We need a waterproof quadcopter drone for anglers who fish from the beach. It carries a baited line out past the surf, drops it where the angler wants and flies home. Casting gets them 100 m at best, and ordinary drones die the first time they touch salt water. The bait is up to 3 kg and hangs from a ring of 3 mm wire. With all of that on, I want at least seven minutes in the air. The angler watches on a phone and has to see anything from the horizon to straight down. If the radio link drops, it comes home by itself.

It will end up in the sea sooner or later, so make it IP67. It has to float and keep telling the phone where it is until somebody fetches it. It lands on sand and shingle, often in the dark. Ready to fly, without bait, it should weigh 2.5 kg. It has to lie in a car boot with the propellers on, so 750 x 750 mm and 240 mm high at most. It runs on six-cell 22.8 V packs, because that's what our charger takes, and people must be able to change the pack on the beach with wet hands and no tools.

We'd build about 3,000 a year, and parts plus labour should stay under 450 euros. As you know, we're a plastics moulder with a few lathes and an assembly bench. Our tool room won't take on any mould with more than two slides, and the bench works with hand tools, so don't count on long skilled fitting work.

# The design

**What the bait asks of the rotors**

The masses I expect are: shells, hatch and seals 650 g, pack 950, motors 450, rotors 505, electronics 240, camera and release 130, legs 60, wiring 100. That makes 3.1 kg, not 2.5, so I size for 6.1 kg with bait. This is 60 N, or 15 N for each rotor.

The boot limits the propellers. Four 15 inch discs side by side need about 770 mm. 14 inch would fit in about 720 and save 7% of the power, but every arm grows by 18 mm, and the hull's two large moulds with it. I take 13 inch: 330 mm discs on axes 339 mm apart, which leaves 9 mm between tips.

A 330 mm disc needs 128 W of ideal power for 15 N. With a propeller efficiency of 0.6 that is 213 W at the shaft, and with 0.8 for motor and controller about 1,070 W for all four. A 5 Ah pack would weigh some 350 g less but give only about 5.6 minutes. The 8 Ah pack holds 182 Wh; 80% of it lasts 8.2 minutes.

**One hull instead of a box with arms**

Folding arms on a dry box would pack smaller. They also need four hinges, each with leads that flex where they pass a seal, and the boot doesn't ask for them. A rigid, hollow X can be frame, dry box and float in one, from two mouldings. The cost target decides for this, and for plain ABS. Glass-filled nylon is stronger, but it takes up water and moves, which a long seal doesn't forgive.

Strength isn't the problem. At 24 N of peak thrust and a 120 mm lever, even an arm's narrow end, about 40 x 33 mm with 2 mm walls, would see only about 1 MPa, or about 7 if the upper shell bore it alone. Both shells draw straight off their moulds without slides.

**Keeping the sea out**

The seam runs round the whole X. A tongue on the lower shell closes a 2 mm silicone cord to 1.55 mm, a squeeze of 22.5%. The cord pushes the shells apart, so the 32 screws stand 65 to 69 mm apart along the flanks, with three round each motor. They enter from below, each through an O-ring. Between screws I estimate that the squeeze falls to about 12% once the ABS has crept.

The pack can't sit behind 32 screws, so it has its own hatch on top. Six thumb screws hold it on a soft sponge gasket. A closed hull that warms by 30 K gains about 10 kPa, so a breather film with 2.3 cm² of open area vents it.

**Motors that run wet**

Motors inside the hull would need a shaft seal at 7,500 rpm and would lose their cooling. I put coated outrunners outside. Their four M3 screws end in blind threads in the foot, each with an O-ring against the hull, so water that enters the motor stops there.

The three phase leads enter the arm through a rubber grommet with 2.1 mm holes for 2.3 mm leads. On the way they pass under the spinning can, whose rim moves at 16.5 m/s, 4.5 mm above the deck. A moulded guide keyed into the motor's foot holds them down; its top lies 1.2 mm under the rim.

At 420 rpm/V a motor gives 0.0227 N m per ampere. The controllers limit at 26 A, which gives about 0.6 N m and, at 6,900 rpm, some 24 N of thrust. That is 1.6 times loaded hover. Hover itself takes 0.6 x 15 / 24 = 0.375 N m. Stators 14 mm long would save 44 g a motor, but hover would still take 0.36 N m against 0.35 rated, and a motor that overheats would bring the craft and its bait down on a beach with people. So stators and magnets are 20 mm long. The rated torque grows with that length, to about 0.35 x 20 / 14 = 0.5 N m, which leaves a third more than hover takes for wind and climbing. Four controllers at 26 A draw 104 A; the pack gives 15 x 8 = 120 A.

Bases, bells, adapters and shafts are turned on our lathes. The flat and keyhole in the base's foot need milling, which has to be bought in unless the lathes have driven tools. Stators, magnet rings and bearings are bought.

**Letting go of the bait**

A hook turned by a servo would load it all flight: 30 N on a 12 mm arm is 0.36 N m, close to the 0.4 it can hold. Instead the ring hangs on a 3 mm stainless pin between two lugs. Over the 6 mm gap the pin sees 30 x 6 / 4 = 45 N mm, or 17 MPa, and the servo carries nothing.

To release, a 12 mm crank swings 60 degrees and draws the pin back 12 mm. With friction of 0.2 at ring and lugs that takes 12 N, or at most 0.15 N m. The gap sits under the hull's centre, so the bait doesn't tip the craft.

**Seeing, landing and coming home**

A stabilised gimbal gives better pictures, but the cost target doesn't bear it. One small servo tilts a sealed camera from level to straight down. Its lead leaves along the tilt axis, so it twists and doesn't bend. A 1 W lamp in the belly lights the landing.

The legs are stock 6 x 4 mm carbon tube in glass-filled nylon sockets and rubber connectors, with the skids 262 mm apart. A 3 g landing without bait puts 23 N on a strut, 53 mm out from its socket: about 72 MPa.

The satellite receiver and compass sit in a puck on the hatch, more than 80 mm from the battery's plug and the power board. Four aerials stand on masts inside the hull with their lower ends 153 mm above the ground, because I expect the water at about 150.

**Cables and heat**

The pack drops onto a socket on the power board, so there is no loose battery lead. Each arm has one controller, fed through one keyed plug. It hangs under the roof that the propeller washes, on an aluminium plate that spreads its heat over the ABS. The supply leads have enough slack to hold the upper shell 120 mm over the lower one.

**Building and servicing it**

Motors are built first and screwed to the upper shell, then the controllers and seam gasket go in. The lower shell takes the camera and release unit, power board, tray, radios and flight controller. The four arm plugs go in, the shells are closed, then legs, pack, hatch and propellers follow. A new propeller takes four screws. Any board inside the hull takes all 32 hull screws, which is slow.

**Check against the brief**

- Bait of 3 kg: the pin carries it at 17 MPa, and loaded hover takes 0.375 of the 0.5 N m that I expect the motors to hold. Lift and motor temperature are to be tested.
- Ring of 3 mm wire: met, with about 5.9 mm between the lugs and 5.5 above the pin.
- Seven minutes loaded: to be tested; 8.2 by the sum above.
- Horizon to straight down: met in hover, with 0 to 90 degrees. In fast forward flight it is to be tested: the nose dips, and the camera can't tilt above the hull's own level to make up for it. The picture also shows what lies above the lens's axis, so while the angler steers, the flight controller has to limit the dip to 5 degrees less than half the lens's upright angle of view, and to less than the 25 degrees or so at which the hull's nose cuts off the view. That setting, which isn't in the model yet, keeps the horizon in the picture, at the price of some speed against the wind.
- Coming home alone: receiver and compass are there; to be tested.
- IP67: to be tested. The seam between screws is the weak spot. If it leaks, the screws have to stand closer.
- Salt water: to be tested. The motors' bearings and shafts are 420 stainless steel, which pits in it. If a rinse doesn't save them, they need ceramic bearings and a better steel.
- Floating and reporting: to be tested. The estimated waterline is 2.5 mm over the motors' feet, so they stand in the sea until somebody fetches it. The aerials begin only 3 mm above that line, so whether the link holds in waves is the weak spot. If it doesn't, they must move up into the hatch.
- Landing on shingle and in the dark: to be tested.
- 2.5 kg: missed, at about 3.1. The pack is nearly a third of it, and the 5 Ah one misses the flight time. I know no cheap way to save 0.6 kg, and the model below has none, so the buyer has to be asked: is 3.1 kg acceptable?
- 750 x 750 x 240 mm: met, 670 x 670 x 216 with propellers, which stand 4 mm higher than the puck.
- 22.8 V pack, changed without tools: met. The thumb screws, straps and the puck's plug are all worked by hand. With wet hands it is to be tested, since that plug is only 10 mm wide.
- No more than two slides: met. The skid connector needs two, for its bores, and so does the vent cap, for the square shoulder of its snap bead. No other piece needs more than one.
- 450 euros: not costed. The two-piece ABS hull, single-axis camera and stock tube legs serve it. Quotes and bench hours have to be added up before tooling.
- Hand tools and no long fitting: not shown. There are 130 screws to drive, and the time has to be worked out. The camera's lid is welded by ultrasound, so it needs a machine or has to be glued.

design.py (build123d, millimetres) builds the pieces and their assembly, and ends with product, the parts list, where each made piece names the folder of its shop programs. Its other words: bodies: what moves as one, the first standing still; joins: how the copies of a body hold; joints: a tree, each at 0 in the pose drawn; loops: pins that close a linkage; cables: drawn only; order: each copy with the way it comes from, and how far; show: about six seconds of the product at work; carries: the load of its use; yearly: how many are made in a year; spec: the ratings, loads, sizes and flows of such a product; drives: what moves each axis; tools: tool points with their payload; balances: it walks, flies, swims or balances. Part 1 of 3:

FILE: design.py
"""Waterproof fishing quadcopter: a sealed X hull, four outrunners with 13 inch propellers, a tilting camera and a bait release."""

import math
from functools import cache

from build123d import *


# The nose points to -y. Hull pieces have their origin on the floor under the hull's centre.
# Along an arm, u runs outward from the centre and v across.

# ---- hull
ARM = 240  # centre to motor axis
ARMS = (-135, -45, 45, 135)  # front right, front left, rear left, rear right
SIDES = (0, 90, 180, 270)
SEAM = 129  # height of the joint between the shells
WALL = 2
DRAFT, SHUT_OFF = 1, 5  # lean of moulded walls, and of faces where a mould's halves shut on each other
WAIST, WAIST_R = 100.5, 169  # centre to the seam band, and the band's arc there
FLANK = 41  # angle at which that arc runs out into the arm's straight flank
BAND_R, NECK_R = 28, 8  # band round the pod, and its blend into the flank
BAND_UP, BAND_DOWN = 6.5, 4.8
SKIN_INSET, LIP_INSET = 2.9, 4.7  # skin and inner lip, from the band's edge
SKIN_RUNS = range(0, 171, 10)  # stations along the seam, from the waist into the pod
SKIN_END = 226
BACK_TOP, BACK_FALL, BACK_ROUND = 175, 0.151, 35  # the back is a rounded cone
BELLY_LOW, BELLY_RISE, BELLY_FLAT, BELLY_BLEND = 83, 0.113, 45, 80  # the belly is a flat bulge that blends into a cone
BULGE_H, BULGE_R, BULGE_BLEND = 3, 57, 32
SHOULDER = {1: (10, 3.5, 8.5, 2.3), -1: (3, 1, 6, 1.9)}  # upper and lower: lean at the waist, more between, lean on the arm, fullness
SHOULDER_REACH = (36, 17)  # at the waist and on the arm
POD_R, POD_TOP, POD_LOW, POD_EDGE, POD_DECK, POD_BLEND = 24.6, 147.5, 112.5, 5, 3, 3
GROOVE = (1.25, 3.75, 4.3)  # seam groove: outer and inner inset, depth
TONGUE = (1.55, 3.45, 2.75)
SEAM_CORD, SEAM_PIP, PIP_RUNS = 2, (1, 2.8), range(-150, 151, 30)  # round cord, with pips that hold it in the groove
WELL_INSET, WELL_D, WELL_FLOOR = 9, 6.4, 2.5  # screw wells under the seam
WELLS = ((0, 143.5), (62, 140), (-62, 140), (128, 139), (-128, 139))  # run along the seam, and top of the pilot hole over it
POD_SCREWS, POD_PILOT = (0, -90, 90), 144  # three screws keep the seam shut round each pod: their angles from its tip, and the top of their pilot holes
BOSS_D, PILOT_D, SMALL_BOSS_D, SMALL_PILOT_D = 6.6, 2.3, 5, 1.75  # for 2.9 and 2.2 tapping screws
SEAL_SEAT = (5.4, 0.75)  # recess for a 3 x 1 O-ring
RIB, RIB_ROOT = 1.2, 0.4
CORNER = 0.5  # radius of a moulding's inside corners, in walls
UPPER_RIBS, LOWER_RIBS = (162, 180), (100, 174, 200)
LEAD_U, LEAD_Z, GROMMET_D, LEAD_D = 202, 150.3, 9, 2.3  # where the motor leads enter the arm
GROMMET_GRIP, GROMMET_MOUTH, LEAD_PCD = 7.2, 4, 3.8
GROMMET_SQUEEZE, LEAD_SQUEEZE = 0.6, 0.2  # on the diameters
OVAL_U = 184
LABEL, LABEL_DEPTH = (22, 7.1, 15.7), 0.4  # recess for the nose label: its run to each side, and its insets from the band
CLIP_DIMPLE = (9, 2.5)  # room for the shaft's clip under the motor

# ---- hatch, puck and vent
HATCH = (101, 160, 6)  # width, length, corner
SEAT_TOP, SEAT_R = 174.5, 400  # the hatch's seat is arched along its length
OPENING = (75, 143, 6)
HATCH_GROOVE = (1.4, 4.7, 2.5)  # from the opening's edge, and depth
GASKET_W, GASKET_H, GASKET_SHUT = 3, 3, 2.1  # closed-cell sponge: about 0.15 N a mm shuts it by 30%
SKIRT = (-1.8, -0.5, 4.5, 48)  # stiffens the hatch's ends: from the opening's edge, depth under the seat, and the y where it starts
KEY_AT, KEY_D, KEY_L = (46, -37), 3, 6.5  # peg that lets the hatch and its compass go on one way only
INSERT_WEB, KEY_WEB = (7, 3.4, 0.5), (3, 5.4, 0.5)  # join the corner inserts' bosses and the peg's boss to the seat's wall
SEAT_RIM = (0.2, 1.3, 1.6)  # round the hatch: from its edge, and height
HATCH_EDGE, HATCH_ROUND, HATCH_INSET, DOME_H = 3, 0.9, 0.9, 18
THUMB_SCREWS = [(x, y, 174) for x in (-43, 43) for y in (-74.5, 74.5)] + [(x, 0, 181) for x in (-46, 46)]
THUMB_D, THUMB_H, THUMB_L, THUMB_BOSS = 8.5, 9.5, 13, 8
DISC_Y, DISC_Z, DISC_D, DISC_TILT = 50, 186.6, 34, 28
PUCK_D, PUCK_FLOOR, PUCK_SPLIT, PUCK_TOP = 55, 190, 208.5, 212
PUCK_NECK, PUCK_WALL = (32, 50, 9), 1.6
PUCK_LID_SCREWS = (31, 36)
PUCK_FOOT_SCREWS, GPS_SCREWS, GPS_Z = 16, 23, 199.5
PUCK_BUSH = (3, 5.4, 2.6)  # grips the puck's lead in the hatch
PUCK_PLUG, PUCK_SOCKET = (10, 4.4, 5, 4, 0.7), 8  # six ways, under the hatch
PUCK_RING_R, FOOT_RING_R, PUCK_CORD = 20, 13.25, 1.5  # O-rings under lid and foot
VENT = Location((66.5, 0, 171.6), (0, 17, 0))
VENT_PLATE, VENT_COLLAR, VENT_CAP = (30, 35, 2), (19, 5.8), 14.5
VENT_BORE, VENT_LIP, VENT_BEAD = 12.9, 2, 0.31  # the cap snaps under the collar's lip
VENT_WINDOW, VENT_BARS, VENT_FILM = 19, 1.4, (25, 0.3)  # the film breathes over 2.3 cm2
VENT_GAP, VENT_DRAIN = 0.9, 6  # room over the film, and the slot that drains it downhill
VENT_LAP = 0.5  # its pad runs so far into the hatch's rim
SPRUE_SCAR = (-14.2, 12)  # at the top of the vent's pad, by the hatch's rim
SPRUE_NOTCH = (4, 4, 0.5)  # in the cover's edge behind the hatch, over the sprue's stub

# ---- motor, heights from the pod's top
FOOT_D, FOOT_H, FOOT_PCD = 25, 7.5, 19
FOOT_THREAD, FOOT_DRILL = 4.8, 6.4  # blind, so that no water follows the screws into the hull
TUBE_D, TUBE_TOP, TUBE_BORE, STATOR_SEAT_D = 12, 35.8, 7.6, 14
STATOR_D, STATOR_Z, STATOR_H, TEETH, POLES = 35, 10, 20, 12, 14  # the length gives torque to spare over loaded hover
TOOTH_W, YOKE_BORE = 2.8, 38.4  # the can is thicker behind the magnets, where it carries their flux
BEARING, BEARING_SEAT = (4, 9, 4), 8.99  # 684, pressed in
SHIM, WAVE_WASHER = 0.5, (4.4, 5.4, 0.7)  # the washer preloads the bearings and takes up 0.3 either way
BELL_D, CAN_Z, BELL_Z, BELL_TOP, BELL_CHAMFER = 42, 4.5, 32, 39.5, 4.5
CAN_BORE, SPIGOT_H, BELL_BORE = 39.6, 1.8, 37.2
NECK_D, ADAPTER_Z, ADAPTER_D, ADAPTER_H = 16, 42.5, 23, 13
ADAPTER_SCREWS, ADAPTER_FLOOR = 11, 5  # two M2.5 into the bell's neck
PILOT = (6, 2.5)  # centres the propeller
SHAFT_D, SHAFT_JOURNAL, SHAFT_PRESS, SHAFT_PILOT, SHAFT_LOW, SHAFT_TOP = 4, 3.99, 4.02, 3.96, -2.1, 49
CLIP_GROOVE, CLIP_T, CLIP_ROOM = 3.2, 0.6, (7.5, 1)  # DIN 6799: one clip under the bearings, one over the bell
PLATE_D, PLATE_BORE, PLATE_T = 27, 12.3, 1.5  # backing plate
LEAD_PITCH, LEAD_LOW_R, FOOT_FLAT = 2.5, 19.8, 11.5  # the leads lie on the deck at that radius, and rise along a flat of the foot
GUIDE_W, GUIDE_TOP = 10.5, 3.3  # the lead guide, a level outlet from the foot to the can's rim
GUIDE_WALL, GUIDE_ROOF, GUIDE_GROOVE = 1.5, 4, 0.4  # its walls, its roof's length, and the depth of the roof's grooves
GUIDE_KEY, GUIDE_ROOT, GUIDE_PLAY, GUIDE_LEAD_IN = (8.6, 5, 3.5), 0.5, 0.1, 0.3  # keyhole under the foot: its eye from the axis, eye, neck

# ---- propeller, heights from the hub's top
HUB_D, HUB_H, HUB_PCD, HUB_BORE, HUB_SINK = 23.5, 13, 15.5, 6, 3.2
BLADE_LAND = 0.7  # blunt edges
BLADE = [  # radius, leading edge, trailing edge, their heights, thickness
    (8, 5.8, -5.6, -2.6, -9, 4.2),
    (20, 7, -7.8, -1.5, -10.3, 3.7),
    (36, 8, -11.4, -0.6, -11.4, 3.1),
    (52, 8.6, -14.1, -0.3, -11.3, 2.8),
    (76, 8.6, -15.5, -0.3, -9.8, 2.5),
    (100, 7.6, -14.6, -0.6, -7.8, 2.2),
    (124, 6.2, -12.2, -1, -6.2, 1.9),
    (146, 4.6, -9.4, -1.4, -4.8, 1.6),
    (156, 3.8, -8.1, -1.6, -4.3, 1.4),
    (161, 2.8, -7.4, -1.8, -4, 1.3),
    (164, 0.8, -7, -2.2, -3.8, 1.2),
    (165, -1.6, -6.7, -2.7, -3.7, 1.1),
]

# ---- landing gear
TUBE_OD, TUBE_ID, SPLAY = 6, 4, 30
KNEE_U, KNEE_Z = 185.5, 7.6  # where the axes of strut and skid meet
STRUT_FROM, STRUT_L, SKID_FROM = 2, 110, 8
SLEEVE_D, SLEEVE_STRUT, SLEEVE_SKID, SLEEVE_HEEL, TOE_R = 9, 18, 23, 4.8, 2.8
SOCKET_Z, SOCKET_ENDS, SOCKET_W, SOCKET_LOW = 105.5, (108, 149.5), 10.5, 92
SOCKET_EARS = (8.5, 20)  # on the outer end
SOCKET_SCREWS = ((112.5, 0), (120.5, 0), (145.2, -6.2), (145.2, 6.2))  # the outer pair stands beside the strut, where a driver passes
TUBE_GRIP = 5.5  # bore of the rubber connectors
SOCKET_BLOCK, SOCKET_TONGUE, SOCKET_TOP, SOCKET_FLANGE, SOCKET_ROOT, SOCKET_MOUTH = (125, 140), 9, 108, 3.5, 1.5, 100

# ---- inside the hull
RECESS, RECESS_Y, ROOF = (94, 124, 8), -6, 100  # belly recess for the camera and release unit
UNIT_SCREWS = [(x, y) for x in (-40, 40) for y in (-12, 40)]
LAMP_RING = (9, 1.5)  # O-ring under the lamp's flange
SPRUE_PAD = (52, 0, BELLY_LOW - 0.3)  # flat on which the sprue is cut off
BELLY_LEAD, BELLY_LEAD_Z = (6, -19), 95.2
LAMP, LAMP_STUD, LAMP_WASHER = (32, -42.5), 8, (8.4, 16, 1.6)
POWER_BOARD, POWER_Y, POWER_Z, POWER_HOLES, PCB = (70, 80, 3), 31, 103.5, (54, 58), 1.6
ESC_PADS, PAD_Y, ESC_HOLE, CONTROL_PLUG = (20, 29), 35.5, 2, (30, -8)  # pads for 16 AWG, and the flight controller's plug, from the power board's middle
VIDEO_PLUG, LAMP_PLUG = -10.5, -3  # on its front edge
TRAY_Z, TRAY_T, TRAY_WALL, TRAY_GUIDE, TRAY_SCREWS = 112, 1.8, 8, 20, (82, 104)
SHELVES, SHELF_SCREWS, SHELF_RIB, SHELF_RIBS = (164, 80, 4), 148, 4, 8.4
MAST, MAST_X, MAST_Y, MAST_TOP, AERIAL, AERIAL_Y = (1.3, 8), 76, 35, 160, (0.8, 34, 7), 24  # afloat, the water stands at about 150
BATTERY, PAD, STRAP_Y, STRAP = (68, 136, 54), (62, 96, 1.5), 36, (16, 1.2)
HANDLE, HANDLE_Y = (48, 16, 10), 18.5
FLIGHT_BOARD, FLIGHT_X, FLIGHT_HOLES, FLIGHT_POST = (44, 58, 3), 61, 30.5, 5
DAMPER_D, DAMPER_WAIST, DAMPER_H, DAMPER_SLEEVE = 7, 5, 2.5, (2.3, 3, 6.3, 0.5)  # sleeve: bore, outside, length, flange
SIGNAL_PLUGS, PLUG_ROW, GPS_PLUG, RADIO_PLUG, SERVO_PLUGS, LINK_PLUG = 16.5, 25, 17.5, -9.4, (-1.8, 7.4), (-18.4, -4)  # from the flight controller's middle
RECEIVER_AT, VIDEO_AT = (-56, 14), (-56, -21)
# plugs: width, height, length of body and of nose, wall of the socket
BATTERY_PLUG, ARM_PLUG, PHASE_PLUG = (30, 14, 8, 9, 1.2), (20, 8, 12, 8, 1), (14, 5.5, 8, 6, 0.8)
PLUG_Y, PLUG_Z, POWER_PINS, POWER_PIN_D, BATTERY_HOLE = 57.5, 125, 15, 4.3, 4.5  # where the pack meets its socket on the power board
ESC, ESC_PLATE, ESC_U = (46, 22), (32, 20, 1), 123  # each controller hangs under its arm's roof, which the propeller washes
SPREADER, SPREADER_T, SPREADER_GAP = ((-33, 16), (-8, 16), (29, 9.5)), 1, 2  # places along the arm with their half widths
SPREADER_PINS, SPREADER_HOLE, SPREADER_ROUND = (-28, 25), 3, 3

# ---- camera and release unit
FRAME_T, COVER_WALL = 2, 1.5
COVER_W, COVER_ENDS, CAMERA_LEAD_X = 70, (-26.5, 51), 24
COVER_FRONT, COVER_LOW, COVER_STEP = 81.3, 77, 9  # floor under the leads and under the release servo, and the y between
COVER_SCREWS = [(-30, -10, COVER_FRONT), (30, -10, COVER_FRONT), (30, 33, COVER_LOW)]
TILT_Y, TILT_Z, TILT = -48.6, 91.7, 20
CAMERA_W, CAMERA_H, CAMERA_L = 26, 21, 18
CAMERA_AHEAD, CAMERA_DROP = 4, 5.5  # its middle, from the tilt axis
CAMERA_WALL, LENS_X, LENS_Z, WINDOW_D = 1.5, 3.5, -8.5, 8.5
TRUNNION_D, CHEEK_X, CHEEK_T, LEAD_SEAL = 7, 13.4, 3, (LEAD_D, 3.9, 4)
# servos: case length, width, above and below the ears, ear span, hole pitches, hole, axis from the end, collar, its height, spline, its height, teeth
TILT_SERVO = (22.8, 12.2, 6.8, 15.9, 32.3, (27.8, 0), 2.4, 6.1, 11.6, 4, 4.8, 3, 21)
RELEASE_SERVO = (38.6, 18.8, 10, 24.9, 54, (48, 10), 3.2, 9.4, 13, 1.5, 5.9, 4.1, 25)
EAR_T, TILT_EARS_X, RELEASE_EARS_Y = 2.5, -24.5, 23.3
CRANK_X, CRANK_Z, CRANK_R, CRANK_SWING, CRANK_Y = -13.5, 88.3, 12, 30, 6.2  # crank and link stay behind the long lug, clear of the bait's ring
LINK_L, LINK_W, LINK_T, LINK_Y = 16, 7, 2, 3.9
PEG_D, CRANK_TIP, PLAY = 4, 3.4, 0.2
PIN_D, PIN_Z, PIN_TIP, PIN_LEG, PIN_BEND = 3, 72.5, 7.5, 8.7, 3
LUGS, LUG_W, LUG_LOW = ((-15, -3), (3, 7)), 7, 68.5

LOW = (Align.CENTER, Align.CENTER, Align.MIN)
HIGH = (Align.CENTER, Align.CENTER, Align.MAX)
ARM_PLACES = [Rot(0, 0, a) for a in ARMS]
POD_PLACES = [arm * Pos(ARM, 0, 0) for arm in ARM_PLACES]
FOOT_HOLES = list(PolarLocations(FOOT_PCD / 2, 4, 45))
LEAD_HOLES = list(PolarLocations(LEAD_PCD / 2, 3, 180))
LEAD_LANES, LEAD_BEND, LEAD_LOW = (0, -LEAD_PITCH, LEAD_PITCH), 3 * LEAD_D, (LEAD_D - LEAD_SQUEEZE) / 2
BELL_FLOOR = TUBE_TOP + SHIM + WAVE_WASHER[2]
PROPELLER_Z = ADAPTER_Z + ADAPTER_H + HUB_H
BATTERY_Z = TRAY_Z + TRAY_T + PAD[2]
FLIGHT_Z = TRAY_Z + TRAY_T + FLIGHT_POST + DAMPER_H


# ================================================================ shapes that many pieces use
def tan(degrees):
    return math.tan(math.radians(degrees))


def ease(t):
    t = min(max(t, 0), 1)
    return t * t * (3 - 2 * t)


def post(d, tip, root, draft=DRAFT):
    """A drafted round post or core pin: d across at height tip, wider toward height root."""
    h, at = abs(root - tip), Plane((0, 0, tip), z_dir=(0, 0, root - tip))
    return Solid.make_cone(d / 2, d / 2 + h * tan(draft), h, at) if draft else Solid.make_cylinder(d / 2, h, at)


def rounded(size, grow, z):
    """A rounded rectangle (width, length, corner), grown all round, at height z."""
    with BuildSketch() as plan:
        RectangleRounded(size[0] + 2 * grow, size[1] + 2 * grow, size[2] + grow)
    return plan.face().moved(Pos(0, 0, z))


def block(size, tip, root, grow=0, draft=DRAFT):
    """A drafted rounded block: size + grow at height tip, wider toward height root."""
    ends = rounded(size, grow, tip), rounded(size, grow + abs(root - tip) * tan(draft), root)
    return Solid.make_loft([end.outer_wire() for end in ends], ruled=True)


def tub(size, tip, root, edge, grow=0, draft=DRAFT):
    """A drafted block, with the edges round its tip rounded."""
    body = block(size, tip, root, grow, draft)
    return body.fillet(edge, body.edges().group_by(Axis.Z)[0 if tip < root else -1])


def roots(part, z):
    """The edges along which walls, ribs and posts rise from a floor at height z."""
    walls = part.faces().filter_by(lambda face: face.bounding_box().max.Z > z + 1)
    return [edge for face in walls for edge in face.edges() if all(abs((edge @ t).Z - z) < 0.001 for t in (0, 0.5, 1))]


def turned(points, edge=0, at=()):
    """A solid of revolution about z from its (radius, height) corners; those numbered in at are rounded by edge."""
    with BuildPart() as part:
        with BuildSketch(Plane.XZ) as section:
            with BuildLine():
                Polyline(*points, close=True)
            make_face()
            if at:
                fillet([section.vertices().sort_by_distance((*points[k], 0))[0] for k in at], edge)
        revolve(axis=Axis.Z)
    return part.solid()


def spline_section(d, teeth):
    """The serrated section of a servo's output."""
    return [tuple(Vector(d / 2 - 0.25 * (k % 2), 0).rotate(Axis.Z, 180 * k / teeth))[:2] for k in range(2 * teeth)]


# ================================================================ hull
def back_z(r):
    return BACK_TOP - BACK_FALL * (math.hypot(r, BACK_ROUND) - BACK_ROUND)


def belly_z(r):
    return BELLY_LOW + BULGE_H * ease((r - BULGE_R) / BULGE_BLEND) + (4 + BELLY_RISE * r) * ease((r - BELLY_FLAT) / BELLY_BLEND)


def seat_z(y):
    return SEAT_TOP - SEAT_R + math.sqrt(SEAT_R**2 - y**2)


def seam_point(run, inset):
    """A point of the rear side's seam, run mm from the waist and inset from the band's edge, and the way inward there."""
    turn = max(min(run / WAIST_R, math.radians(FLANK)), -math.radians(FLANK))
    along, inward = Vector(math.cos(turn), math.sin(turn)), Vector(math.sin(turn), -math.cos(turn))
    return Vector(0, WAIST + WAIST_R) + inward * (WAIST_R + inset) + along * (run - turn * WAIST_R), inward


def outline(inset, z):
    """The hull's plan: four waists with straight flanks, and four pods."""
    bend, inward = seam_point(WAIST_R * math.radians(FLANK), 0)
    along, pod = inward.rotate(Axis.Z, 90), Vector(ARM, 0).rotate(Axis.Z, 45)
    to_pod = pod - (bend - inward * NECK_R)
    neck = bend - inward * NECK_R + along * (to_pod.dot(along) - math.sqrt((BAND_R + NECK_R) ** 2 - to_pod.dot(inward) ** 2))
    toward = (pod - neck).normalized()
    a = bend + inward * inset
    b, mid, c = (neck + way * (NECK_R + inset) for way in (inward, (inward + toward).normalized(), toward))
    left = [Vector(-p.X, p.Y) for p in (a, b, mid, c)]
    side = [
        Edge.make_three_point_arc(*left[:0:-1]),
        Edge.make_line(left[1], left[0]),
        Edge.make_three_point_arc(left[0], (0, WAIST - inset), a),
        Edge.make_line(a, b),
        Edge.make_three_point_arc(b, mid, c),
        Edge.make_three_point_arc(c, pod * (1 + (BAND_R - inset) / ARM), (c.Y, c.X)),
    ]
    return Wire([edge.rotate(Axis.Z, -turn) for turn in SIDES for edge in side]).moved(Pos(0, 0, z))


def band(*rows):
    """A solid on the hull's plan, through rows of (inset, height)."""
    return Solid.make_loft([outline(*row) for row in rows], ruled=True)


def seam_ring(outer, inner, root, tip):
    """A drafted tongue or groove that runs round the seam."""
    lean, past = abs(tip - root) * tan(DRAFT), math.copysign(1, tip - root)
    return band((outer, root), (outer + lean, tip)) - band((inner, root - past), (inner - lean, tip + past))


def skin_point(side, run, t):
    """The skin above (side 1) or below (-1) the seam: t runs from the band, over the shoulder, to the arm's crest."""
    waist_lean, more, arm_lean, fullness = SHOULDER[side]
    foot, crest = (SEAM + 4, back_z) if side > 0 else (SEAM - 2, belly_z)
    start, inward = seam_point(run, SKIN_INSET)
    depth, out = (start.Y - start.X) / (inward.X - inward.Y), ease(abs(run) / 120)
    lean = waist_lean + (arm_lean - waist_lean) * out + 4 * more * out * (1 - out)
    reach = SHOULDER_REACH[0] + (SHOULDER_REACH[1] - SHOULDER_REACH[0]) * out
    w = (1 - t) ** 2, 2 * fullness * t * (1 - t), t * t
    p = start + inward * ((w[1] * lean + w[2] * reach) / sum(w) + (depth - reach) * t**8)
    return Vector(p.X, p.Y, foot + (crest(p.length) - foot) * (w[1] + w[2]) / sum(w))


def skin_section(side, run, wall):
    """One curve from the band to the crest, wall under the skin."""
    points, steps, diagonal = [], 16, Vector(1, 1).normalized()
    for k in range(steps + 1):
        t = k / steps
        p = skin_point(side, run, t)
        along = skin_point(side, run + 0.01, t) - skin_point(side, run - 0.01, t)
        normal = (skin_point(side, run, t + 1e-4) - skin_point(side, run, t - 1e-4)).cross(along).normalized()
        q = p - normal * wall * side
        if k == 0:
            q = Vector(q.X, q.Y, p.Z - 0.3 * wall * side)
        if k == steps:
            q = Vector((q.X + q.Y) / 2, (q.X + q.Y) / 2, q.Z)
        if run == SKIN_RUNS[0]:
            q = Vector(0, p.Y if k == steps else q.Y, q.Z)
        if run == SKIN_RUNS[-1]:
            q += diagonal * (SKIN_END - q.dot(diagonal))
        points.append(q)
    return Edge.make_spline(points, parameters=list(range(steps + 1)))


def skin(side, wall=0):
    """Body and arms of one shell as a solid: an eighth is lofted, then mirrored and turned."""
    eighth = Shell.make_loft([Wire([skin_section(side, run, wall)]) for run in SKIN_RUNS]).face()
    diagonal = Plane((0, 0, 0), z_dir=(1, -1, 0))
    end = max(eighth.edges(), key=lambda e: e.center().X + e.center().Y)
    foot = eighth.edges().sort_by(Axis.Z)[0 if side > 0 else -1]
    corner = min(end.vertices(), key=lambda v: side * v.Z).center()
    sill = Edge.make_line(corner, (corner.Y, corner.X, corner.Z))
    arm = [eighth, eighth.mirror(diagonal), Face(Wire([end, end.mirror(diagonal), sill]))]
    base = Face(Wire([edge.rotate(Axis.Z, turn) for turn in SIDES for edge in (foot, sill, foot.mirror(diagonal))]))
    return Solid(Shell([base, *(face.rotate(Axis.Z, turn) for turn in SIDES for face in arm)])).fix()


def pod(side, wall=0):
    """The cup at an arm's end, or the room in it."""
    foot = SEAM + (3 if side > 0 else -1.5) - 0.4 * wall * side
    end = POD_TOP - wall * POD_DECK / WALL if side > 0 else POD_LOW + wall
    r = POD_R - wall
    return turned([(0, foot), (r, foot), (r - abs(end - foot) * tan(4), end), (0, end)], POD_EDGE - wall, [2])


@cache
def hull_form(side, wall=0):
    """Skin and pods of one shell, or the room under them."""
    with BuildPart() as form:
        add(skin(side, wall))
        with Locations(*POD_PLACES):
            add(pod(side, wall))
        if not wall:
            necks = [e for e in form.edges().filter_by(GeomType.BSPLINE) if ARM - BAND_R < math.hypot(e.center().X, e.center().Y) < SKIN_END + 2]
            fillet([e for e in necks if e.bounding_box().size.Z > 0.01], POD_BLEND)
    return form.part


def screw_places():
    """The hull screws: a place with +y toward the seam, and the top of its pilot hole."""
    places = []
    for run, top in WELLS:
        at, inward = seam_point(run, WELL_INSET)
        places += [(Rot(0, 0, turn) * Location(at, math.degrees(math.atan2(inward.X, -inward.Y))), top) for turn in SIDES]
    return places + [(at * Rot(0, 0, angle) * Pos(BAND_R - WELL_INSET, 0, 0) * Rot(0, 0, -90), POD_PILOT) for angle in POD_SCREWS for at in POD_PLACES]


def arch(below):
    """All that lies under the hatch's seat, lowered by below."""
    with BuildPart() as part:
        with BuildSketch(Plane.YZ):
            with Locations((0, SEAT_TOP - SEAT_R)):
                Circle(SEAT_R - below)
            with Locations((0, SEAT_TOP)):
                Rectangle(260, 100, mode=Mode.INTERSECT)
        extrude(amount=100, both=True)
    return part.solid()


def hatch_ring(inner, outer, tip, root):
    """A wall round the opening, between those distances from its edge; it thins toward height tip."""
    lean = abs(root - tip) * tan(DRAFT / 2)
    return block(OPENING, tip, root, outer - lean / 2, DRAFT / 2) - block(OPENING, root, tip, inner - lean / 2, DRAFT / 2)


def vent_pad(wall):
    """The leaning flat that the vent sits on, or the room under it."""
    size = (VENT_PLATE[0] * math.cos(math.radians(VENT.orientation.Y)) + VENT_LAP, VENT_PLATE[1], 2 + WALL / 2)
    pad = block(size, VENT.position.Z + 4.5, VENT.position.Z - 12, 0.3 - wall).moved(Pos(VENT.position.X - VENT_LAP / 2, 0, 0))
    return pad.split(Plane(VENT).offset(-wall), Keep.BOTTOM)


def insert_z(y):
    return seat_z(abs(y) + 2.5) - 0.1


def label_recess():
    """A shallow field on the nose, with upright edges."""
    run, low, high = LABEL
    rows = [[skin_point(1, r, t / 20) + Vector(0, -LABEL_DEPTH, 0) for t in range(3, 15)] for r in range(-28, 29, 4)]
    floor = Face.make_surface_from_array_of_points(rows)
    with BuildPart() as recess:
        with BuildSketch(Plane.XY.offset(SEAM)) as plan:
            with BuildLine():
                for inset in (low, high):
                    ThreePointArc(*(seam_point(r, inset)[0] for r in (-run, 0, run)))
                for r in (-run, run):
                    Line(*(seam_point(r, inset)[0] for inset in (low, high)))
            make_face()
            fillet(plan.vertices(), 1.2)
        extrude(amount=BACK_TOP - SEAM, dir=(0, 0, 1))
        add(Solid.extrude(floor, (0, 4, 0)), mode=Mode.INTERSECT)
    return recess.part.rotate(Axis.Z, 180)


def spreader_plane():
    """The underside of the heat spreader, in its arm's frame: x runs outward under the crest, z down."""
    along = Vector(2, 0, back_z(ESC_U + 1) - back_z(ESC_U - 1)).normalized()
    down = along.cross(Vector(0, -1, 0))
    return Plane(Vector(ESC_U, 0, back_z(ESC_U)) + down * (WALL + SPREADER_GAP + SPREADER_T), x_dir=along, z_dir=down)


def spreader_pins():
    """Two pins under the arm's roof, which locate the spreader."""
    tips = [spreader_plane().from_local_coords((x, 0, -SPREADER_T / 2)) for x in SPREADER_PINS]
    return [post(SPREADER_HOLE - 0.5, tip.Z - 1.5, tip.Z + SPREADER_GAP + 1.5).moved(Pos(tip.X, 0, 0)) for tip in tips]


def vent_window():
    """The opening under the film, with two bars across it."""
    with BuildPart() as window:
        with Locations((VENT.position.X, 0, 0)):
            add(post(VENT_WINDOW, VENT.position.Z + 4, VENT.position.Z - 7))
        with Locations(VENT.position), PolarLocations(0, 2, 0, 180):
            Box(VENT_BARS, 2 * VENT_WINDOW, 20, mode=Mode.SUBTRACT)
        split(bisect_by=Plane(VENT).offset(0.3), keep=Keep.BOTTOM)
    return window.solids()


@cache
def upper_outside():
    """The upper shell before it is hollowed."""
    with BuildPart() as rim:
        add(band((0, SEAM), (BAND_UP * tan(DRAFT), SEAM + BAND_UP)))
        fillet(rim.edges().group_by(Axis.Z)[-1], 1.3)
    with BuildPart() as seat:
        add(block(HATCH, SEAT_TOP + 3, SEAT_TOP - 20, SEAT_RIM[1] - 0.1, DRAFT * 0.6))
        add(arch(-SEAT_RIM[2]), mode=Mode.INTERSECT)
        add(block(HATCH, SEAT_TOP - 10, SEAT_TOP + 4, SEAT_RIM[0] - 0.1, DRAFT / 2) - arch(0), mode=Mode.SUBTRACT)
        add(hatch_ring(*HATCH_GROOVE[:2], SEAT_TOP - 14, SEAT_TOP + 2) - arch(HATCH_GROOVE[2]), mode=Mode.SUBTRACT)
    with BuildPart() as marks:  # on each arm: the collar for the lead grommet, and an oval pad
        with Locations(*ARM_PLACES):
            with Locations((LEAD_U, 0, 0)):
                add(post(GROMMET_D + 3, LEAD_Z, LEAD_Z - 8, 12))
            with Locations(Location((OVAL_U, 0, back_z(OVAL_U) + 0.4), (0, math.degrees(BACK_FALL), 0))):
                add(block((13, 8, 3.9), 0, -3, draft=20))
    with BuildPart() as shell:
        add(hull_form(1))
        add(block(OPENING, SEAT_TOP - 15, SEAT_TOP + 5, HATCH_GROOVE[1] + 1.5), mode=Mode.SUBTRACT)
        add([rim.part, seat.part, vent_pad(0), marks.part])
        holes = [post(5, insert_z(y) - 7.5, SEAT_TOP + 2, 0).moved(Pos(x, y, 0)) for x, y, _ in THUMB_SCREWS]
        holes += [post(KEY_D + 0.8, seat_z(KEY_AT[1]) - KEY_L - 0.6, SEAT_TOP + 2).moved(Pos(*KEY_AT, 0)), label_recess()]
        holes += [post(CLIP_DIMPLE[0], POD_TOP - CLIP_DIMPLE[1], POD_TOP + 1).moved(at) for at in POD_PLACES]
        holes += [post(SEAL_SEAT[0], POD_TOP - SEAL_SEAT[1], POD_TOP + 1).moved(at * hole) for at in POD_PLACES for hole in FOOT_HOLES]
        add(holes, mode=Mode.SUBTRACT)
    return shell.part


@cache
def upper_inside():
    """What is taken out of it: the room less its bosses and ribs, the seam groove, and the through holes."""
    with BuildPart() as boss:  # tied to the wall by a web
        add(post(BOSS_D, SEAM, SEAM + 40, DRAFT / 2))
        with Locations((0, 4.5, 0)):
            add(block((2.4, 7, 0.5), SEAM + 0.5, SEAM + 40, draft=DRAFT / 2))
    standing = [boss.part.moved(at) for at, _ in screw_places()]
    standing += [post(9, insert_z(y) - 9.3, SEAT_TOP + 2).moved(Pos(x, y, 0)) for x, y, _ in THUMB_SCREWS]
    standing += [post(KEY_D + 4, seat_z(KEY_AT[1]) - KEY_L - 2.2, SEAT_TOP + 2).moved(Pos(*KEY_AT, 0))]
    standing += [block(INSERT_WEB, insert_z(y) - 5.5, SEAT_TOP + 2).moved(Pos(x, math.copysign(HATCH[1] / 2 - WALL, y), 0)) for x, y, _ in THUMB_SCREWS if y]
    standing += [block(KEY_WEB, seat_z(KEY_AT[1]) - KEY_L + 0.5, SEAT_TOP + 2).moved(Pos(HATCH[0] / 2 - WALL / 2, KEY_AT[1], 0))]
    standing += [hatch_ring(-1, HATCH_GROOVE[1] + WALL, SEAT_TOP - 14, SEAT_TOP + 2) - arch(HATCH_GROOVE[2] + WALL)]
    for arm, at in zip(ARM_PLACES, POD_PLACES):
        standing += [block((RIB - 0.2, 76, 0.3), back_z(u) - 8, back_z(u), draft=DRAFT / 2).moved(arm * Pos(u, 0, 0)) for u in UPPER_RIBS]
        standing += [post(PLATE_BORE - 0.3, POD_TOP - POD_DECK - 1.3, POD_TOP).moved(at)]
        standing += [post(GROMMET_D + 3.2, LEAD_Z - GROMMET_GRIP, LEAD_Z).moved(arm * Pos(LEAD_U, 0, 0)), *(pin.moved(arm) for pin in spreader_pins())]
    with BuildPart() as room:
        add(hull_form(1, WALL))
        add([band((LIP_INSET, SEAM - 1), (LIP_INSET + 0.1, SEAM + 4.5)), block(HATCH, SEAT_TOP + 1, SEAT_TOP - 20, 1 - WALL) & arch(WALL + 0.2), vent_pad(WALL)])
        add(standing, mode=Mode.SUBTRACT)
        pins = [post(PILOT_D - 0.15, top, SEAM - 0.5, DRAFT / 2).moved(at) for at, top in screw_places()]
        pins += [post(3.2, POD_TOP, POD_TOP - 5, 0).moved(at * hole) for at in POD_PLACES for hole in FOOT_HOLES]
        pins += [post(GROMMET_D - 0.1, LEAD_Z + 1, LEAD_Z - GROMMET_GRIP - 1, DRAFT / 2).moved(arm * Pos(LEAD_U, 0, 0)) for arm in ARM_PLACES]
        pins += vent_window()
        add([*pins, block(OPENING, SEAT_TOP + 2, SEAT_TOP - 16, -0.1)])
    return room.part, seam_ring(*GROOVE[:2], SEAM - 0.5, SEAM + GROOVE[2])


def make_upper_shell():
    with BuildPart() as shell:
        add(upper_outside())
        add(upper_inside(), mode=Mode.SUBTRACT)
    return shell.part


def socket_seat(grow):
    """The pocket for a strut socket's flange and tongue, grown all round."""
    flange = block((SOCKET_ENDS[1] - SOCKET_ENDS[0], SOCKET_W, 2), SOCKET_Z + grow - 0.2, SOCKET_LOW + 2 * (grow > 1), grow)
    tongue = block((SOCKET_TONGUE, SOCKET_W, 0.2), SOCKET_TOP + grow, SOCKET_Z - 2, grow)
    return flange.moved(Pos(sum(SOCKET_ENDS) / 2, 0, 0)) + tongue.moved(Pos(SOCKET_BLOCK[0] + SOCKET_TONGUE / 2, 0, 0))


def tray_screws():
    return [*GridLocations(*TRAY_SCREWS, 2, 2), *GridLocations(SHELF_SCREWS, 0, 2, 1)]


def power_holes():
    return [(x * POWER_HOLES[0] / 2, POWER_Y + y * POWER_HOLES[1] / 2) for y in (-1, 1) for x in (-1, 1)]


@cache
def lower_outside():
    """The lower shell before it is hollowed, without its tongue."""
    pads = [block((SOCKET_EARS[0] + 3, SOCKET_EARS[1] + 1, 2), SOCKET_Z, SOCKET_Z + 5, draft=10).moved(arm * Pos(SOCKET_ENDS[1] - SOCKET_EARS[0] / 2 - 0.5, 0, 0)) for arm in ARM_PLACES]
    with BuildPart() as shell:
        add(hull_form(-1))
        add([band((0, SEAM), (0.1, SEAM - 2.8), (2.3, SEAM - BAND_DOWN)), *pads, post(5, 0, 2, 10).moved(Pos(SPRUE_PAD))])
        add([tub(RECESS, ROOF, BELLY_LOW - 3, CORNER * WALL, draft=3).moved(Pos(0, RECESS_Y, 0)), *(socket_seat(0.2).moved(arm) for arm in ARM_PLACES)], mode=Mode.SUBTRACT)
        with Locations(*power_holes()[:2]):  # the board's front bosses reach through and locate the payload frame
            add(post(SMALL_BOSS_D, ROOF - 3.3, ROOF + 1))
        with Locations(BELLY_LEAD):
            add(post(GROMMET_D + 3, BELLY_LEAD_Z, ROOF + 1))
        holes = [post(WELL_D, SEAM - WELL_FLOOR, BELLY_LOW, DRAFT / 2).moved(at) for at, _ in screw_places()]
        holes += [post(PILOT_D - 0.05, SOCKET_Z + 8.3, SOCKET_Z - 1, DRAFT / 2).moved(arm * Pos(*at, 0)) for arm in ARM_PLACES for at in SOCKET_SCREWS]
        holes += [post(4, ROOF + 6.5, ROOF - 1, 0).moved(Pos(*at, 0)) for at in UNIT_SCREWS]
        add(holes, mode=Mode.SUBTRACT)
    return shell.part


def seam_tongue():
    return seam_ring(*TONGUE[:2], SEAM - 0.5, SEAM + TONGUE[2])


@cache
def lower_inside():
    """What is taken out of it: the room less its posts, seats and ribs, and the holes that are cored from above."""
    tray, board = tray_screws(), [Pos(*at, 0) for at in power_holes()]
    with BuildPart() as well:
        add(post(WELL_D + 2.8, SEAM, BELLY_LOW, DRAFT / 2))
        with Locations((0, 5, 0)):
            add(block((5, 6, 0.5), SEAM - 0.5, BELLY_LOW, draft=DRAFT / 2))
    standing = [well.part.moved(at) for at, _ in screw_places()]
    standing += [post(BOSS_D, TRAY_Z, BELLY_LOW, DRAFT / 2).moved(at) for at in tray] + [post(SMALL_BOSS_D, POWER_Z, BELLY_LOW).moved(at) for at in board]
    standing += [post(GROMMET_D + 3.2, BELLY_LEAD_Z + GROMMET_GRIP, ROOF).moved(Pos(*BELLY_LEAD, 0))]
    standing += [post(7.6, ROOF + 8, ROOF).moved(Pos(*at, 0)) for at in UNIT_SCREWS]
    for arm in ARM_PLACES:
        standing += [socket_seat(WALL).moved(arm), *(post(BOSS_D - 0.6, SOCKET_Z + 9.8, ROOF).moved(arm * Pos(*at, 0)) for at in SOCKET_SCREWS)]
        standing += [block((RIB - 0.2, 100, 0.3), belly_z(u) + 6.5, belly_z(u), draft=DRAFT / 2).moved(arm * Pos(u, 0, 0)) for u in LOWER_RIBS]
    with BuildPart() as room:
        add(hull_form(-1, WALL))
        add(tub(RECESS, ROOF + WALL, BELLY_LOW - 3, (1 + CORNER) * WALL, WALL - 0.1, 3).moved(Pos(0, RECESS_Y, 0)), mode=Mode.SUBTRACT)
        fillet(room.edges(Select.NEW), CORNER * WALL)
        add(band((LIP_INSET, SEAM + 1), (LIP_INSET + 0.1, SEAM - 2.7)))
        add(standing, mode=Mode.SUBTRACT)
        seal = turned([(0, -WELL_FLOOR - 1), (1.6, -WELL_FLOOR - 1), (1.6, -SEAL_SEAT[1]), (SEAL_SEAT[0] / 2, -SEAL_SEAT[1]), (SEAL_SEAT[0] / 2, 0.5), (0, 0.5)])
        pins = [seal.moved(at * Pos(0, 0, SEAM)) for at, _ in screw_places()]
        pins += [post(PILOT_D - 0.05 - 0.1 * (k > 3), TRAY_Z - (16 if k > 3 else 9), TRAY_Z + 1, DRAFT / 2).moved(at) for k, at in enumerate(tray)]
        pins += [post(SMALL_PILOT_D - 0.05 - 0.05 * (k > 1), POWER_Z - (11 if k > 1 else 5.5), POWER_Z + 1, DRAFT / 2).moved(at) for k, at in enumerate(board)]
        pins += [post(GROMMET_D - 0.1, BELLY_LEAD_Z - 1, ROOF + 4, DRAFT / 2).moved(Pos(*BELLY_LEAD, 0)), post(8.3, ROOF - 1, ROOF + 4, 0).moved(Pos(*LAMP, 0))]
        add(pins)
    return room.part


def make_lower_shell():
    with BuildPart() as shell:
        add(lower_outside())
        add(seam_tongue())
        add(lower_inside(), mode=Mode.SUBTRACT)
    return shell.part


def make_seam_gasket():
    """Its middle plane is z = 0."""
    middle = sum(GROOVE[:2]) / 2
    path, pips = outline(middle, 0), [seam_point(run, middle) for run in PIP_RUNS]
    pips.append((Vector(1, 1).normalized() * (ARM + BAND_R - middle), Vector(1, 1)))
    with BuildPart() as gasket:
        with BuildSketch(Plane(path @ 0, z_dir=path % 0)):
            Circle(SEAM_CORD / 2)
        sweep(path=path)
        with Locations(*(Rot(0, 0, turn) * Plane(at, z_dir=across).location for at, across in pips for turn in SIDES)):
            Cylinder(SEAM_PIP[0] / 2, SEAM_PIP[1])
    return gasket.part


def make_lead_grommet():
    """The shell's collar squeezes it onto three leads, each in a hole of its own, which seals and grips them. It has a barb behind the collar, and a flared mouth."""
    r, grip = (GROMMET_D + GROMMET_SQUEEZE) / 2, GROMMET_GRIP
    outside = [(r - 0.6, -grip - 1.5), (r + 0.2, -grip - 0.3), (r, -grip), (r, 0), (r + 1, 0), (r + 0.95, 1)]
    with BuildPart() as grommet:
        add(turned([(0, -grip - 1.5), *outside, (r + 0.2, 1), (r - 0.9, -0.3), (r - 1.4, -GROMMET_MOUTH), (0, -GROMMET_MOUTH)], 0.3, [6]))
        with Locations(*LEAD_HOLES):
            Hole((LEAD_D - LEAD_SQUEEZE) / 2)
    return grommet.part


# ================================================================ hatch, puck and vent
def dome_z(x, y):
    swell = math.cos(math.pi / 2 * (abs(x) / 51) ** 1.5) * math.cos(math.pi / 2 * (abs(y) / 82) ** 1.8)
    return seat_z(y) + HATCH_EDGE + DOME_H * swell**2


def dome(wall):
    """The hatch's swelling top as a solid, wall under its skin."""
    sections, low = [], SEAT_TOP - 20
    for y in range(-84, 85, 7):
        points = []
        for x in range(-54, 55, 6):
            slope = math.hypot(dome_z(x + 0.5, y) - dome_z(x - 0.5, y), dome_z(x, y + 0.5) - dome_z(x, y - 0.5))
            points.append(Vector(x, y, dome_z(x, y) - wall * math.hypot(1, slope)))
        sides = Wire.make_polygon([points[-1], (54, y, low), (-54, y, low), points[0]], close=False)
        sections.append(Wire([Edge.make_spline(points, parameters=list(range(len(points)))), *sides.edges()]))
    return Solid.make_loft(sections)

@cache
def hatch_outside():
    discs = [Rot(0, 0, turn) * Location((0, DISC_Y, DISC_Z), (-DISC_TILT, 0, 0)) for turn in (0, 180)]
    r = DISC_D / 2
    disc = turned([(0, -4), (r + 3.4, -4), (r, 0.5), (r - 1, 0.5), (r - 1.6, 0), (0, 0)])
    with BuildPart() as hatch:
        add(dome(0))
        add(block(HATCH, SEAT_TOP + 30, SEAT_TOP - 15, -HATCH_INSET), mode=Mode.INTERSECT)
        fillet(hatch.faces().sort_by(Axis.Z)[-1].edges(), HATCH_ROUND)
        add([disc.moved(at) for at in discs] + [post(THUMB_BOSS, z, z - 9, 3).moved(Pos(x, y, 0)) for x, y, z in THUMB_SCREWS])
        ring = turned([(FOOT_RING_R - 1, 1), (FOOT_RING_R - 1, -1.15), (FOOT_RING_R + 1, -1.15), (FOOT_RING_R + 1, 1)]).moved(Pos(0, 0, PUCK_FLOOR))
        add([tub(PUCK_NECK, PUCK_FLOOR, PUCK_TOP, CORNER * WALL, 0.2) + ring], mode=Mode.SUBTRACT)
    return hatch.part


@cache
def hatch_inside():
    """All that lies under the hatch: its room and its seat, less the rib that presses the gasket, the skirts and the peg."""
    middle = sum(HATCH_GROOVE[:2]) / 2
    rib = hatch_ring(middle - 0.85, middle + 0.85, SEAT_TOP - 12, SEAT_TOP + 14) - arch(HATCH_GROOVE[2] - GASKET_SHUT)
    skirts = hatch_ring(*SKIRT[:2], SEAT_TOP - 14, SEAT_TOP + 12) - arch(SKIRT[2]) - block((HATCH[0], 2 * SKIRT[3], 1), SEAT_TOP + 14, SEAT_TOP - 16)
    well, key_z = tub(PUCK_NECK, PUCK_FLOOR - 2.6, PUCK_TOP, (1 + CORNER) * WALL, WALL), seat_z(KEY_AT[1])
    bosses = [post(THUMB_BOSS, z - 12, z + 2).moved(Pos(x, y, 0)) for x, y, z in THUMB_SCREWS]
    bosses += [block((KEY_D + 3, KEY_D + 0.6, 0.5), key_z - 1, key_z + 5).moved(Pos(*KEY_AT, 0))]
    with BuildPart() as room:
        add(dome(WALL))
        add(block(HATCH, SEAT_TOP + 30, SEAT_TOP - 15, -HATCH_INSET - WALL), mode=Mode.INTERSECT)
        add(arch(0))
        for standing, root in ((well, CORNER * WALL), (rib, RIB_ROOT), (skirts.solids(), RIB_ROOT)):
            add(standing, mode=Mode.SUBTRACT)
            fillet(room.edges(Select.NEW), root)
        add([boss - arch(0) for boss in bosses], mode=Mode.SUBTRACT)
        add(post(KEY_D, key_z - KEY_L, key_z + 1).moved(Pos(*KEY_AT, 0)), mode=Mode.SUBTRACT)
        add([post(4.3, z + 0.5, z - 12, DRAFT / 2).moved(Pos(x, y, 0)) for x, y, z in THUMB_SCREWS])
        add([post(d, PUCK_FLOOR + 0.5, PUCK_FLOOR - 4).moved(Pos(0, y, 0)) for d, y in ((5, 0), (2.4, PUCK_FOOT_SCREWS / 2), (2.4, -PUCK_FOOT_SCREWS / 2))])
    return room.part


def make_hatch():
    with BuildPart() as hatch:
        add(hatch_outside())
        add(hatch_inside(), mode=Mode.SUBTRACT)
    return hatch.part


def gasket_plan(side):
    """Width, length and corner of the hatch gasket's outer (side 1) or inner (-1) edge."""
    grow = (sum(HATCH_GROOVE[:2]) + side * GASKET_W) / 2
    return OPENING[0] + 2 * grow, OPENING[1] + 2 * grow, OPENING[2] + grow


def make_hatch_gasket():
    """It is cut flat and takes the seat's arch, so its ends lean outward."""
    with BuildPart() as gasket:
        for side, mode in ((1, Mode.ADD), (-1, Mode.SUBTRACT)):
            wide, long, corner = gasket_plan(side)
            level = seat_z(long / 2) - HATCH_GROOVE[2] + GASKET_SHUT / 2
            loft([rounded((wide, long * (1 + rise / SEAT_R), corner), 0, level + rise) for rise in (-4, 12)], ruled=True, mode=mode)
        add(arch(HATCH_GROOVE[2] - GASKET_H), mode=Mode.INTERSECT)
        add(arch(HATCH_GROOVE[2]), mode=Mode.SUBTRACT)
    return gasket.part


def thumb_profile(shank):
    """Half section of the thumb screw, with a shank of that diameter."""
    r = THUMB_D / 2
    return [(0, -THUMB_L), (shank / 2 - 0.4, -THUMB_L), (shank / 2, 0.5 - THUMB_L), (shank / 2, 0), (r - 0.4, 0), (r, 0.4), (r, THUMB_H - 0.5), (r - 0.5, THUMB_H), (0, THUMB_H)]


def make_thumb_screw():
    """M4, with a straight knurl on the head."""
    with BuildPart() as screw:
        add(turned(thumb_profile(4)))
    return screw.part


def puck_cone(wall):
    """Half section of the cone of the puck's base, or of the room in it."""
    r, top = PUCK_D / 2 - wall, PUCK_SPLIT + wall
    return [(0, 192.2 + 1.4 * wall), (14, 192.2 + 1.4 * wall), (r - 0.1, 204.4 + 0.45 * wall), (r, top), (0, top)]


def puck_neck(wall):
    return block(PUCK_NECK, PUCK_FLOOR + wall, PUCK_SPLIT - 1, -wall)


def puck_cup(wall):
    return turned(puck_cone(wall)) + puck_neck(wall)


def make_puck_base():
    lid, foot, gps = GridLocations(*PUCK_LID_SCREWS, 2, 2).locations, GridLocations(0, PUCK_FOOT_SCREWS, 1, 2).locations, GridLocations(GPS_SCREWS, 0, 2, 1).locations
    ring = [(PUCK_RING_R - 1.1, PUCK_SPLIT), (PUCK_RING_R - 1.3, PUCK_FLOOR), (PUCK_RING_R + 1.3, PUCK_FLOOR), (PUCK_RING_R + 1.1, PUCK_SPLIT)]
    with BuildPart() as room:
        with BuildSketch(Plane.XZ) as section:
            Polygon(*puck_cone(PUCK_WALL), align=None)
            Polygon(*ring, align=None, mode=Mode.SUBTRACT)
            fillet(section.vertices().filter_by(lambda v: v.X > PUCK_RING_R and v.Y < PUCK_SPLIT - 1), RIB_ROOT)
        revolve(axis=Axis.Z)
        add(puck_neck(PUCK_WALL) - turned(ring))
        for places, d, top in ((lid, 6, PUCK_SPLIT), (foot, SMALL_BOSS_D, GPS_Z - 1)):
            add([post(d, top, PUCK_FLOOR).moved(at) for at in places], mode=Mode.SUBTRACT)
        fillet(roots(room.part, PUCK_FLOOR + PUCK_WALL), CORNER * PUCK_WALL)
        add([post(SMALL_BOSS_D - 0.6, GPS_Z, PUCK_FLOOR).moved(at) for at in gps], mode=Mode.SUBTRACT)
    with BuildPart() as base:
        add(puck_cup(0))
        fillet(base.edges().group_by(Axis.Z)[0], CORNER * WALL)  # clears the corner of its recess in the hatch
        add(room.part, mode=Mode.SUBTRACT)
        for places, tip, mouth in ((lid, PUCK_SPLIT - 5.4, PUCK_SPLIT), (foot, PUCK_FLOOR + 7.4, PUCK_FLOOR), (gps, GPS_Z - 6, GPS_Z)):
            add([post(SMALL_PILOT_D - 0.05, tip, mouth, DRAFT / 2).moved(at) for at in places], mode=Mode.SUBTRACT)
        add(post(5, PUCK_FLOOR, PUCK_FLOOR + 4), mode=Mode.SUBTRACT)
    return base.part


def make_puck_lid():
    r, h = PUCK_D / 2, PUCK_TOP - PUCK_SPLIT
    groove = [(PUCK_RING_R - 1, 0), (PUCK_RING_R - 0.97, 1.15), (PUCK_RING_R + 0.97, 1.15), (PUCK_RING_R + 1, 0)]
    with BuildPart() as lid:
        add(turned([(0, h), (r - 0.1, h), (r, 0), *groove[::-1], (PUCK_RING_R - 2.6, 0), (PUCK_RING_R - 3, h - WALL), (0, h - WALL)], 0.8, [1]))
        with GridLocations(*PUCK_LID_SCREWS, 2, 2):
            add([post(4.5, h - 1.9, h), post(2.4, 0, h)], mode=Mode.SUBTRACT)
        with BuildSketch(Plane.XY.offset(h)):  # arrow that shows which way the compass faces
            Polygon((0, -24), (5, -8), (0, -11), (-5, -8), align=None)
        extrude(amount=-0.4, mode=Mode.SUBTRACT)
    return lid.part


def sprue_notch():
    return block(SPRUE_NOTCH, VENT_GAP, -1, draft=SHUT_OFF).moved(Pos(*SPRUE_SCAR, 0))


def make_vent_cover():
    d, h = VENT_COLLAR
    with BuildPart() as cover:
        add(block((*VENT_PLATE[:2], 3), VENT_PLATE[2], 0))
        add(turned([(0, 1), (d / 2, 1), (d / 2 - 0.5, h), (0, h)], 1.2, [2]))
        add([post(VENT_BORE, 0, h, 0), post(VENT_BORE + 1, h - VENT_LIP, 0), post(VENT_FILM[0] + 0.6, VENT_FILM[1], 0), post(VENT_WINDOW + 1, VENT_GAP, 0)], mode=Mode.SUBTRACT)
        Box(VENT_PLATE[0], VENT_DRAIN, VENT_GAP, align=(Align.MIN, Align.CENTER, Align.MIN), mode=Mode.SUBTRACT)
        add(sprue_notch(), mode=Mode.SUBTRACT)
    return cover.part


def make_vent_cap():
    """Keeps spray off the film; air passes through the centre hole."""
    r, plug, lip = VENT_CAP / 2, VENT_BORE / 2 - 0.01, -VENT_LIP
    crest = VENT_BORE / 2 + VENT_BEAD
    bead = [(plug - 0.3, lip - 1.8), (crest, lip - 0.4), (crest, lip), (plug, lip)]
    with BuildPart() as cap:
        with BuildSketch(Plane.XZ):
            with BuildLine():
                Polyline((0.75, 2), (0.75, 0.5), (plug - 1.1, -0.2), (plug - 1, lip - 1.8), *bead, (plug, 0), (r, 0), (r, 0.6))
                RadiusArc((r, 0.6), (0.75, 2), -19)
            make_face()
        revolve(axis=Axis.Z)
    return cap.part


# ================================================================ motor and propeller
def base_profile():
    """The motor base's outside, from the foot to the top of the bearing tube."""
    foot, seat, tube = FOOT_D / 2, STATOR_SEAT_D / 2, TUBE_D / 2 - 0.02
    return [(foot - 0.3, 0), (foot, 0.3), (foot, FOOT_H - 0.5), (foot - 0.5, FOOT_H), (seat, FOOT_H), (seat, STATOR_Z), (tube, STATOR_Z), (tube, TUBE_TOP - 0.4), (tube - 0.4, TUBE_TOP)]


def keyhole(play):
    """Plan of the pocket under the foot, or with play, of the lead guide's key."""
    at, eye, neck = GUIDE_KEY
    with BuildSketch() as plan:
        with Locations((-at, 0)):
            Circle(eye / 2 - play)
            Rectangle(FOOT_D / 2 - at, neck - 2 * play, align=(Align.MAX, Align.CENTER))
    return plan.sketch


def make_motor_base():
    seat, bore, w = BEARING_SEAT / 2, TUBE_BORE / 2, BEARING[2]
    inside = [(seat + 0.3, TUBE_TOP), (seat, TUBE_TOP - 0.3), (seat, TUBE_TOP - w), (bore, TUBE_TOP - w), (bore, w), (seat, w), (seat, 0.3), (seat + 0.3, 0)]
    with BuildPart() as base:
        add(turned(base_profile() + inside))
        with Locations(*FOOT_HOLES):  # M3
            add(turned([(0, 0), (1.5, 0), (1.5, FOOT_THREAD), (1.25, FOOT_THREAD), (1.25, FOOT_DRILL - 1.25 * tan(20)), (0, FOOT_DRILL)]), mode=Mode.SUBTRACT)
        split(bisect_by=Plane.YZ.offset(-FOOT_FLAT))
        extrude(keyhole(0), amount=GUIDE_TOP, mode=Mode.SUBTRACT)
        fillet(base.edges().filter_by(Axis.Z).group_by(Axis.X)[0].sort_by(Axis.Y)[1:-1], GUIDE_ROOT)
        sole = base.faces().sort_by(Axis.Z)[0].outer_wire()
        chamfer(sole.edges().sort_by(SortBy.LENGTH)[:-1], GUIDE_LEAD_IN)
    return base.part


def make_lead_guide():
    """Keyed into the motor's foot. The leads come down through its window, and its grooved roof presses them on the deck under the can's rim."""
    back, mouth, high = FOOT_FLAT + GUIDE_PLAY, LEAD_LOW_R + GUIDE_ROOF / 2, GUIDE_TOP - GUIDE_PLAY
    with BuildPart() as roof:
        with Locations(Location((-LEAD_LOW_R, 0, LEAD_LOW + LEAD_BEND), (90, 0, 0))):
            Cylinder(LEAD_BEND - LEAD_LOW + GUIDE_GROOVE, GUIDE_W - GUIDE_WALL)
            with Locations(*((0, 0, lane) for lane in LEAD_LANES)):
                Torus(LEAD_BEND, LEAD_LOW, mode=Mode.SUBTRACT)
        with BuildSketch(Plane.XY.offset(GUIDE_TOP)):
            with Locations((-LEAD_LOW_R, 0)):
                Rectangle(GUIDE_ROOF, GUIDE_W)
        extrude(amount=-high, taper=DRAFT, mode=Mode.INTERSECT)
    with BuildPart() as guide:
        with BuildSketch(Plane.XY.offset(GUIDE_TOP)) as plan:
            with Locations((-mouth, 0)):
                Rectangle(mouth - back, GUIDE_W, align=(Align.MIN, Align.CENTER))
                Rectangle(mouth - back - GUIDE_WALL, GUIDE_W - 2 * GUIDE_WALL, align=(Align.MIN, Align.CENTER), mode=Mode.SUBTRACT)
            fillet(plan.vertices().group_by(Axis.X)[1], CORNER * GUIDE_WALL)
            add(keyhole(GUIDE_PLAY))
            fillet(plan.vertices().sort_by_distance((-back, 0, 0))[:2], GUIDE_ROOT + GUIDE_PLAY)
        extrude(amount=-high, taper=DRAFT)
        add(roof.part)
        with Locations((-GUIDE_KEY[0], 0)):
            add(post(GUIDE_KEY[1] - 2 * GUIDE_WALL, GUIDE_TOP, 0), mode=Mode.SUBTRACT)
    return guide.part


def bell_profiles():
    """The bell's outside from the spigot to the neck's top, and its hollow from the floor to the mouth."""
    r, spigot, neck, low = BELL_D / 2, CAN_BORE / 2 - 0.02, NECK_D / 2, BELL_Z - SPIGOT_H
    outside = [(spigot - 0.3, low), (spigot, low + 0.3), (spigot, BELL_Z), (r - 0.2, BELL_Z), (r, BELL_Z + 0.2), (r, BELL_TOP - BELL_CHAMFER), (r - BELL_CHAMFER, BELL_TOP), (neck, BELL_TOP), (neck, ADAPTER_Z)]
    return outside, [(BELL_BORE / 2 - 2.5, BELL_FLOOR), (BELL_BORE / 2, BELL_FLOOR - 2.5), (BELL_BORE / 2, low)]


def make_motor_bell():
    outside, hollow = bell_profiles()
    r = SHAFT_D / 2
    with BuildPart() as bell:
        add(turned([*outside, (r, ADAPTER_Z), (r, BELL_FLOOR), *hollow]))
        with Locations((0, 0, ADAPTER_Z)), PolarLocations(ADAPTER_SCREWS / 2, 2, 45):
            Hole(1.25, ADAPTER_Z - BELL_FLOOR)  # M2.5
    return bell.part


def shaft_rounds():
    """Diameter, from and to of the journal, the press seat and the adapter's pilot."""
    return [(SHAFT_JOURNAL, SHAFT_LOW, BELL_FLOOR), (SHAFT_PRESS, BELL_FLOOR, ADAPTER_Z), (SHAFT_PILOT, ADAPTER_Z, SHAFT_TOP)]


def make_motor_shaft():
    with BuildPart() as shaft:
        for d, low, high in shaft_rounds():
            with Locations((0, 0, low)):
                Cylinder(d / 2, high - low, align=LOW)
        chamfer([shaft.edges().sort_by(Axis.Z)[k] for k in (0, -1)], 0.3)
        with Locations((0, 0, -SHIM - CLIP_T - 0.05), (0, 0, ADAPTER_Z)):
            add(make_ring(CLIP_GROOVE, SHAFT_D + 1, CLIP_T + 0.05), mode=Mode.SUBTRACT)
    return shaft.part


def adapter_profile():
    r, pilot, top = ADAPTER_D / 2, PILOT[0] / 2, ADAPTER_H + PILOT[1]
    return [(r - 0.5, 0), (r, 0.5), (r, ADAPTER_H - 0.4), (r - 0.4, ADAPTER_H), (pilot, ADAPTER_H), (pilot, top - 0.3), (pilot - 0.3, top)]


def make_propeller_adapter():
    with BuildPart() as adapter:
        add(turned([(SHAFT_D / 2, 0), *adapter_profile(), (SHAFT_D / 2, ADAPTER_H + PILOT[1])]))
        Cylinder(CLIP_ROOM[0] / 2, CLIP_ROOM[1], align=LOW, mode=Mode.SUBTRACT)
        with Locations((0, 0, ADAPTER_H)):
            with PolarLocations(HUB_PCD / 2, 4):
                Hole(1.5, ADAPTER_H)  # M3
            with PolarLocations(ADAPTER_SCREWS / 2, 2, 45):
                CounterBoreHole(1.35, 2.4, ADAPTER_H - ADAPTER_FLOOR, ADAPTER_H)
    return adapter.part


def make_backing_plate():
    with BuildPart() as plate:
        with BuildSketch():
            Circle(PLATE_D / 2)
            Circle(PLATE_BORE / 2, mode=Mode.SUBTRACT)
            with Locations(*FOOT_HOLES):
                Circle(1.7, mode=Mode.SUBTRACT)
        extrude(amount=PLATE_T)
    return plate.part


def make_stator_core():
    with BuildPart() as core:
        with BuildSketch():
            Circle(STATOR_D / 2)
            Circle(STATOR_D / 2 - 1.2, mode=Mode.SUBTRACT)
            with PolarLocations(STATOR_D / 2, TEETH, 180 / TEETH):
                Rectangle(4, 1.8, mode=Mode.SUBTRACT)
            with PolarLocations(12.5, TEETH):
                Rectangle(8.4, TOOTH_W)
            Circle(9)
            Circle(TUBE_D / 2, mode=Mode.SUBTRACT)
        extrude(amount=STATOR_H)
    return core.part
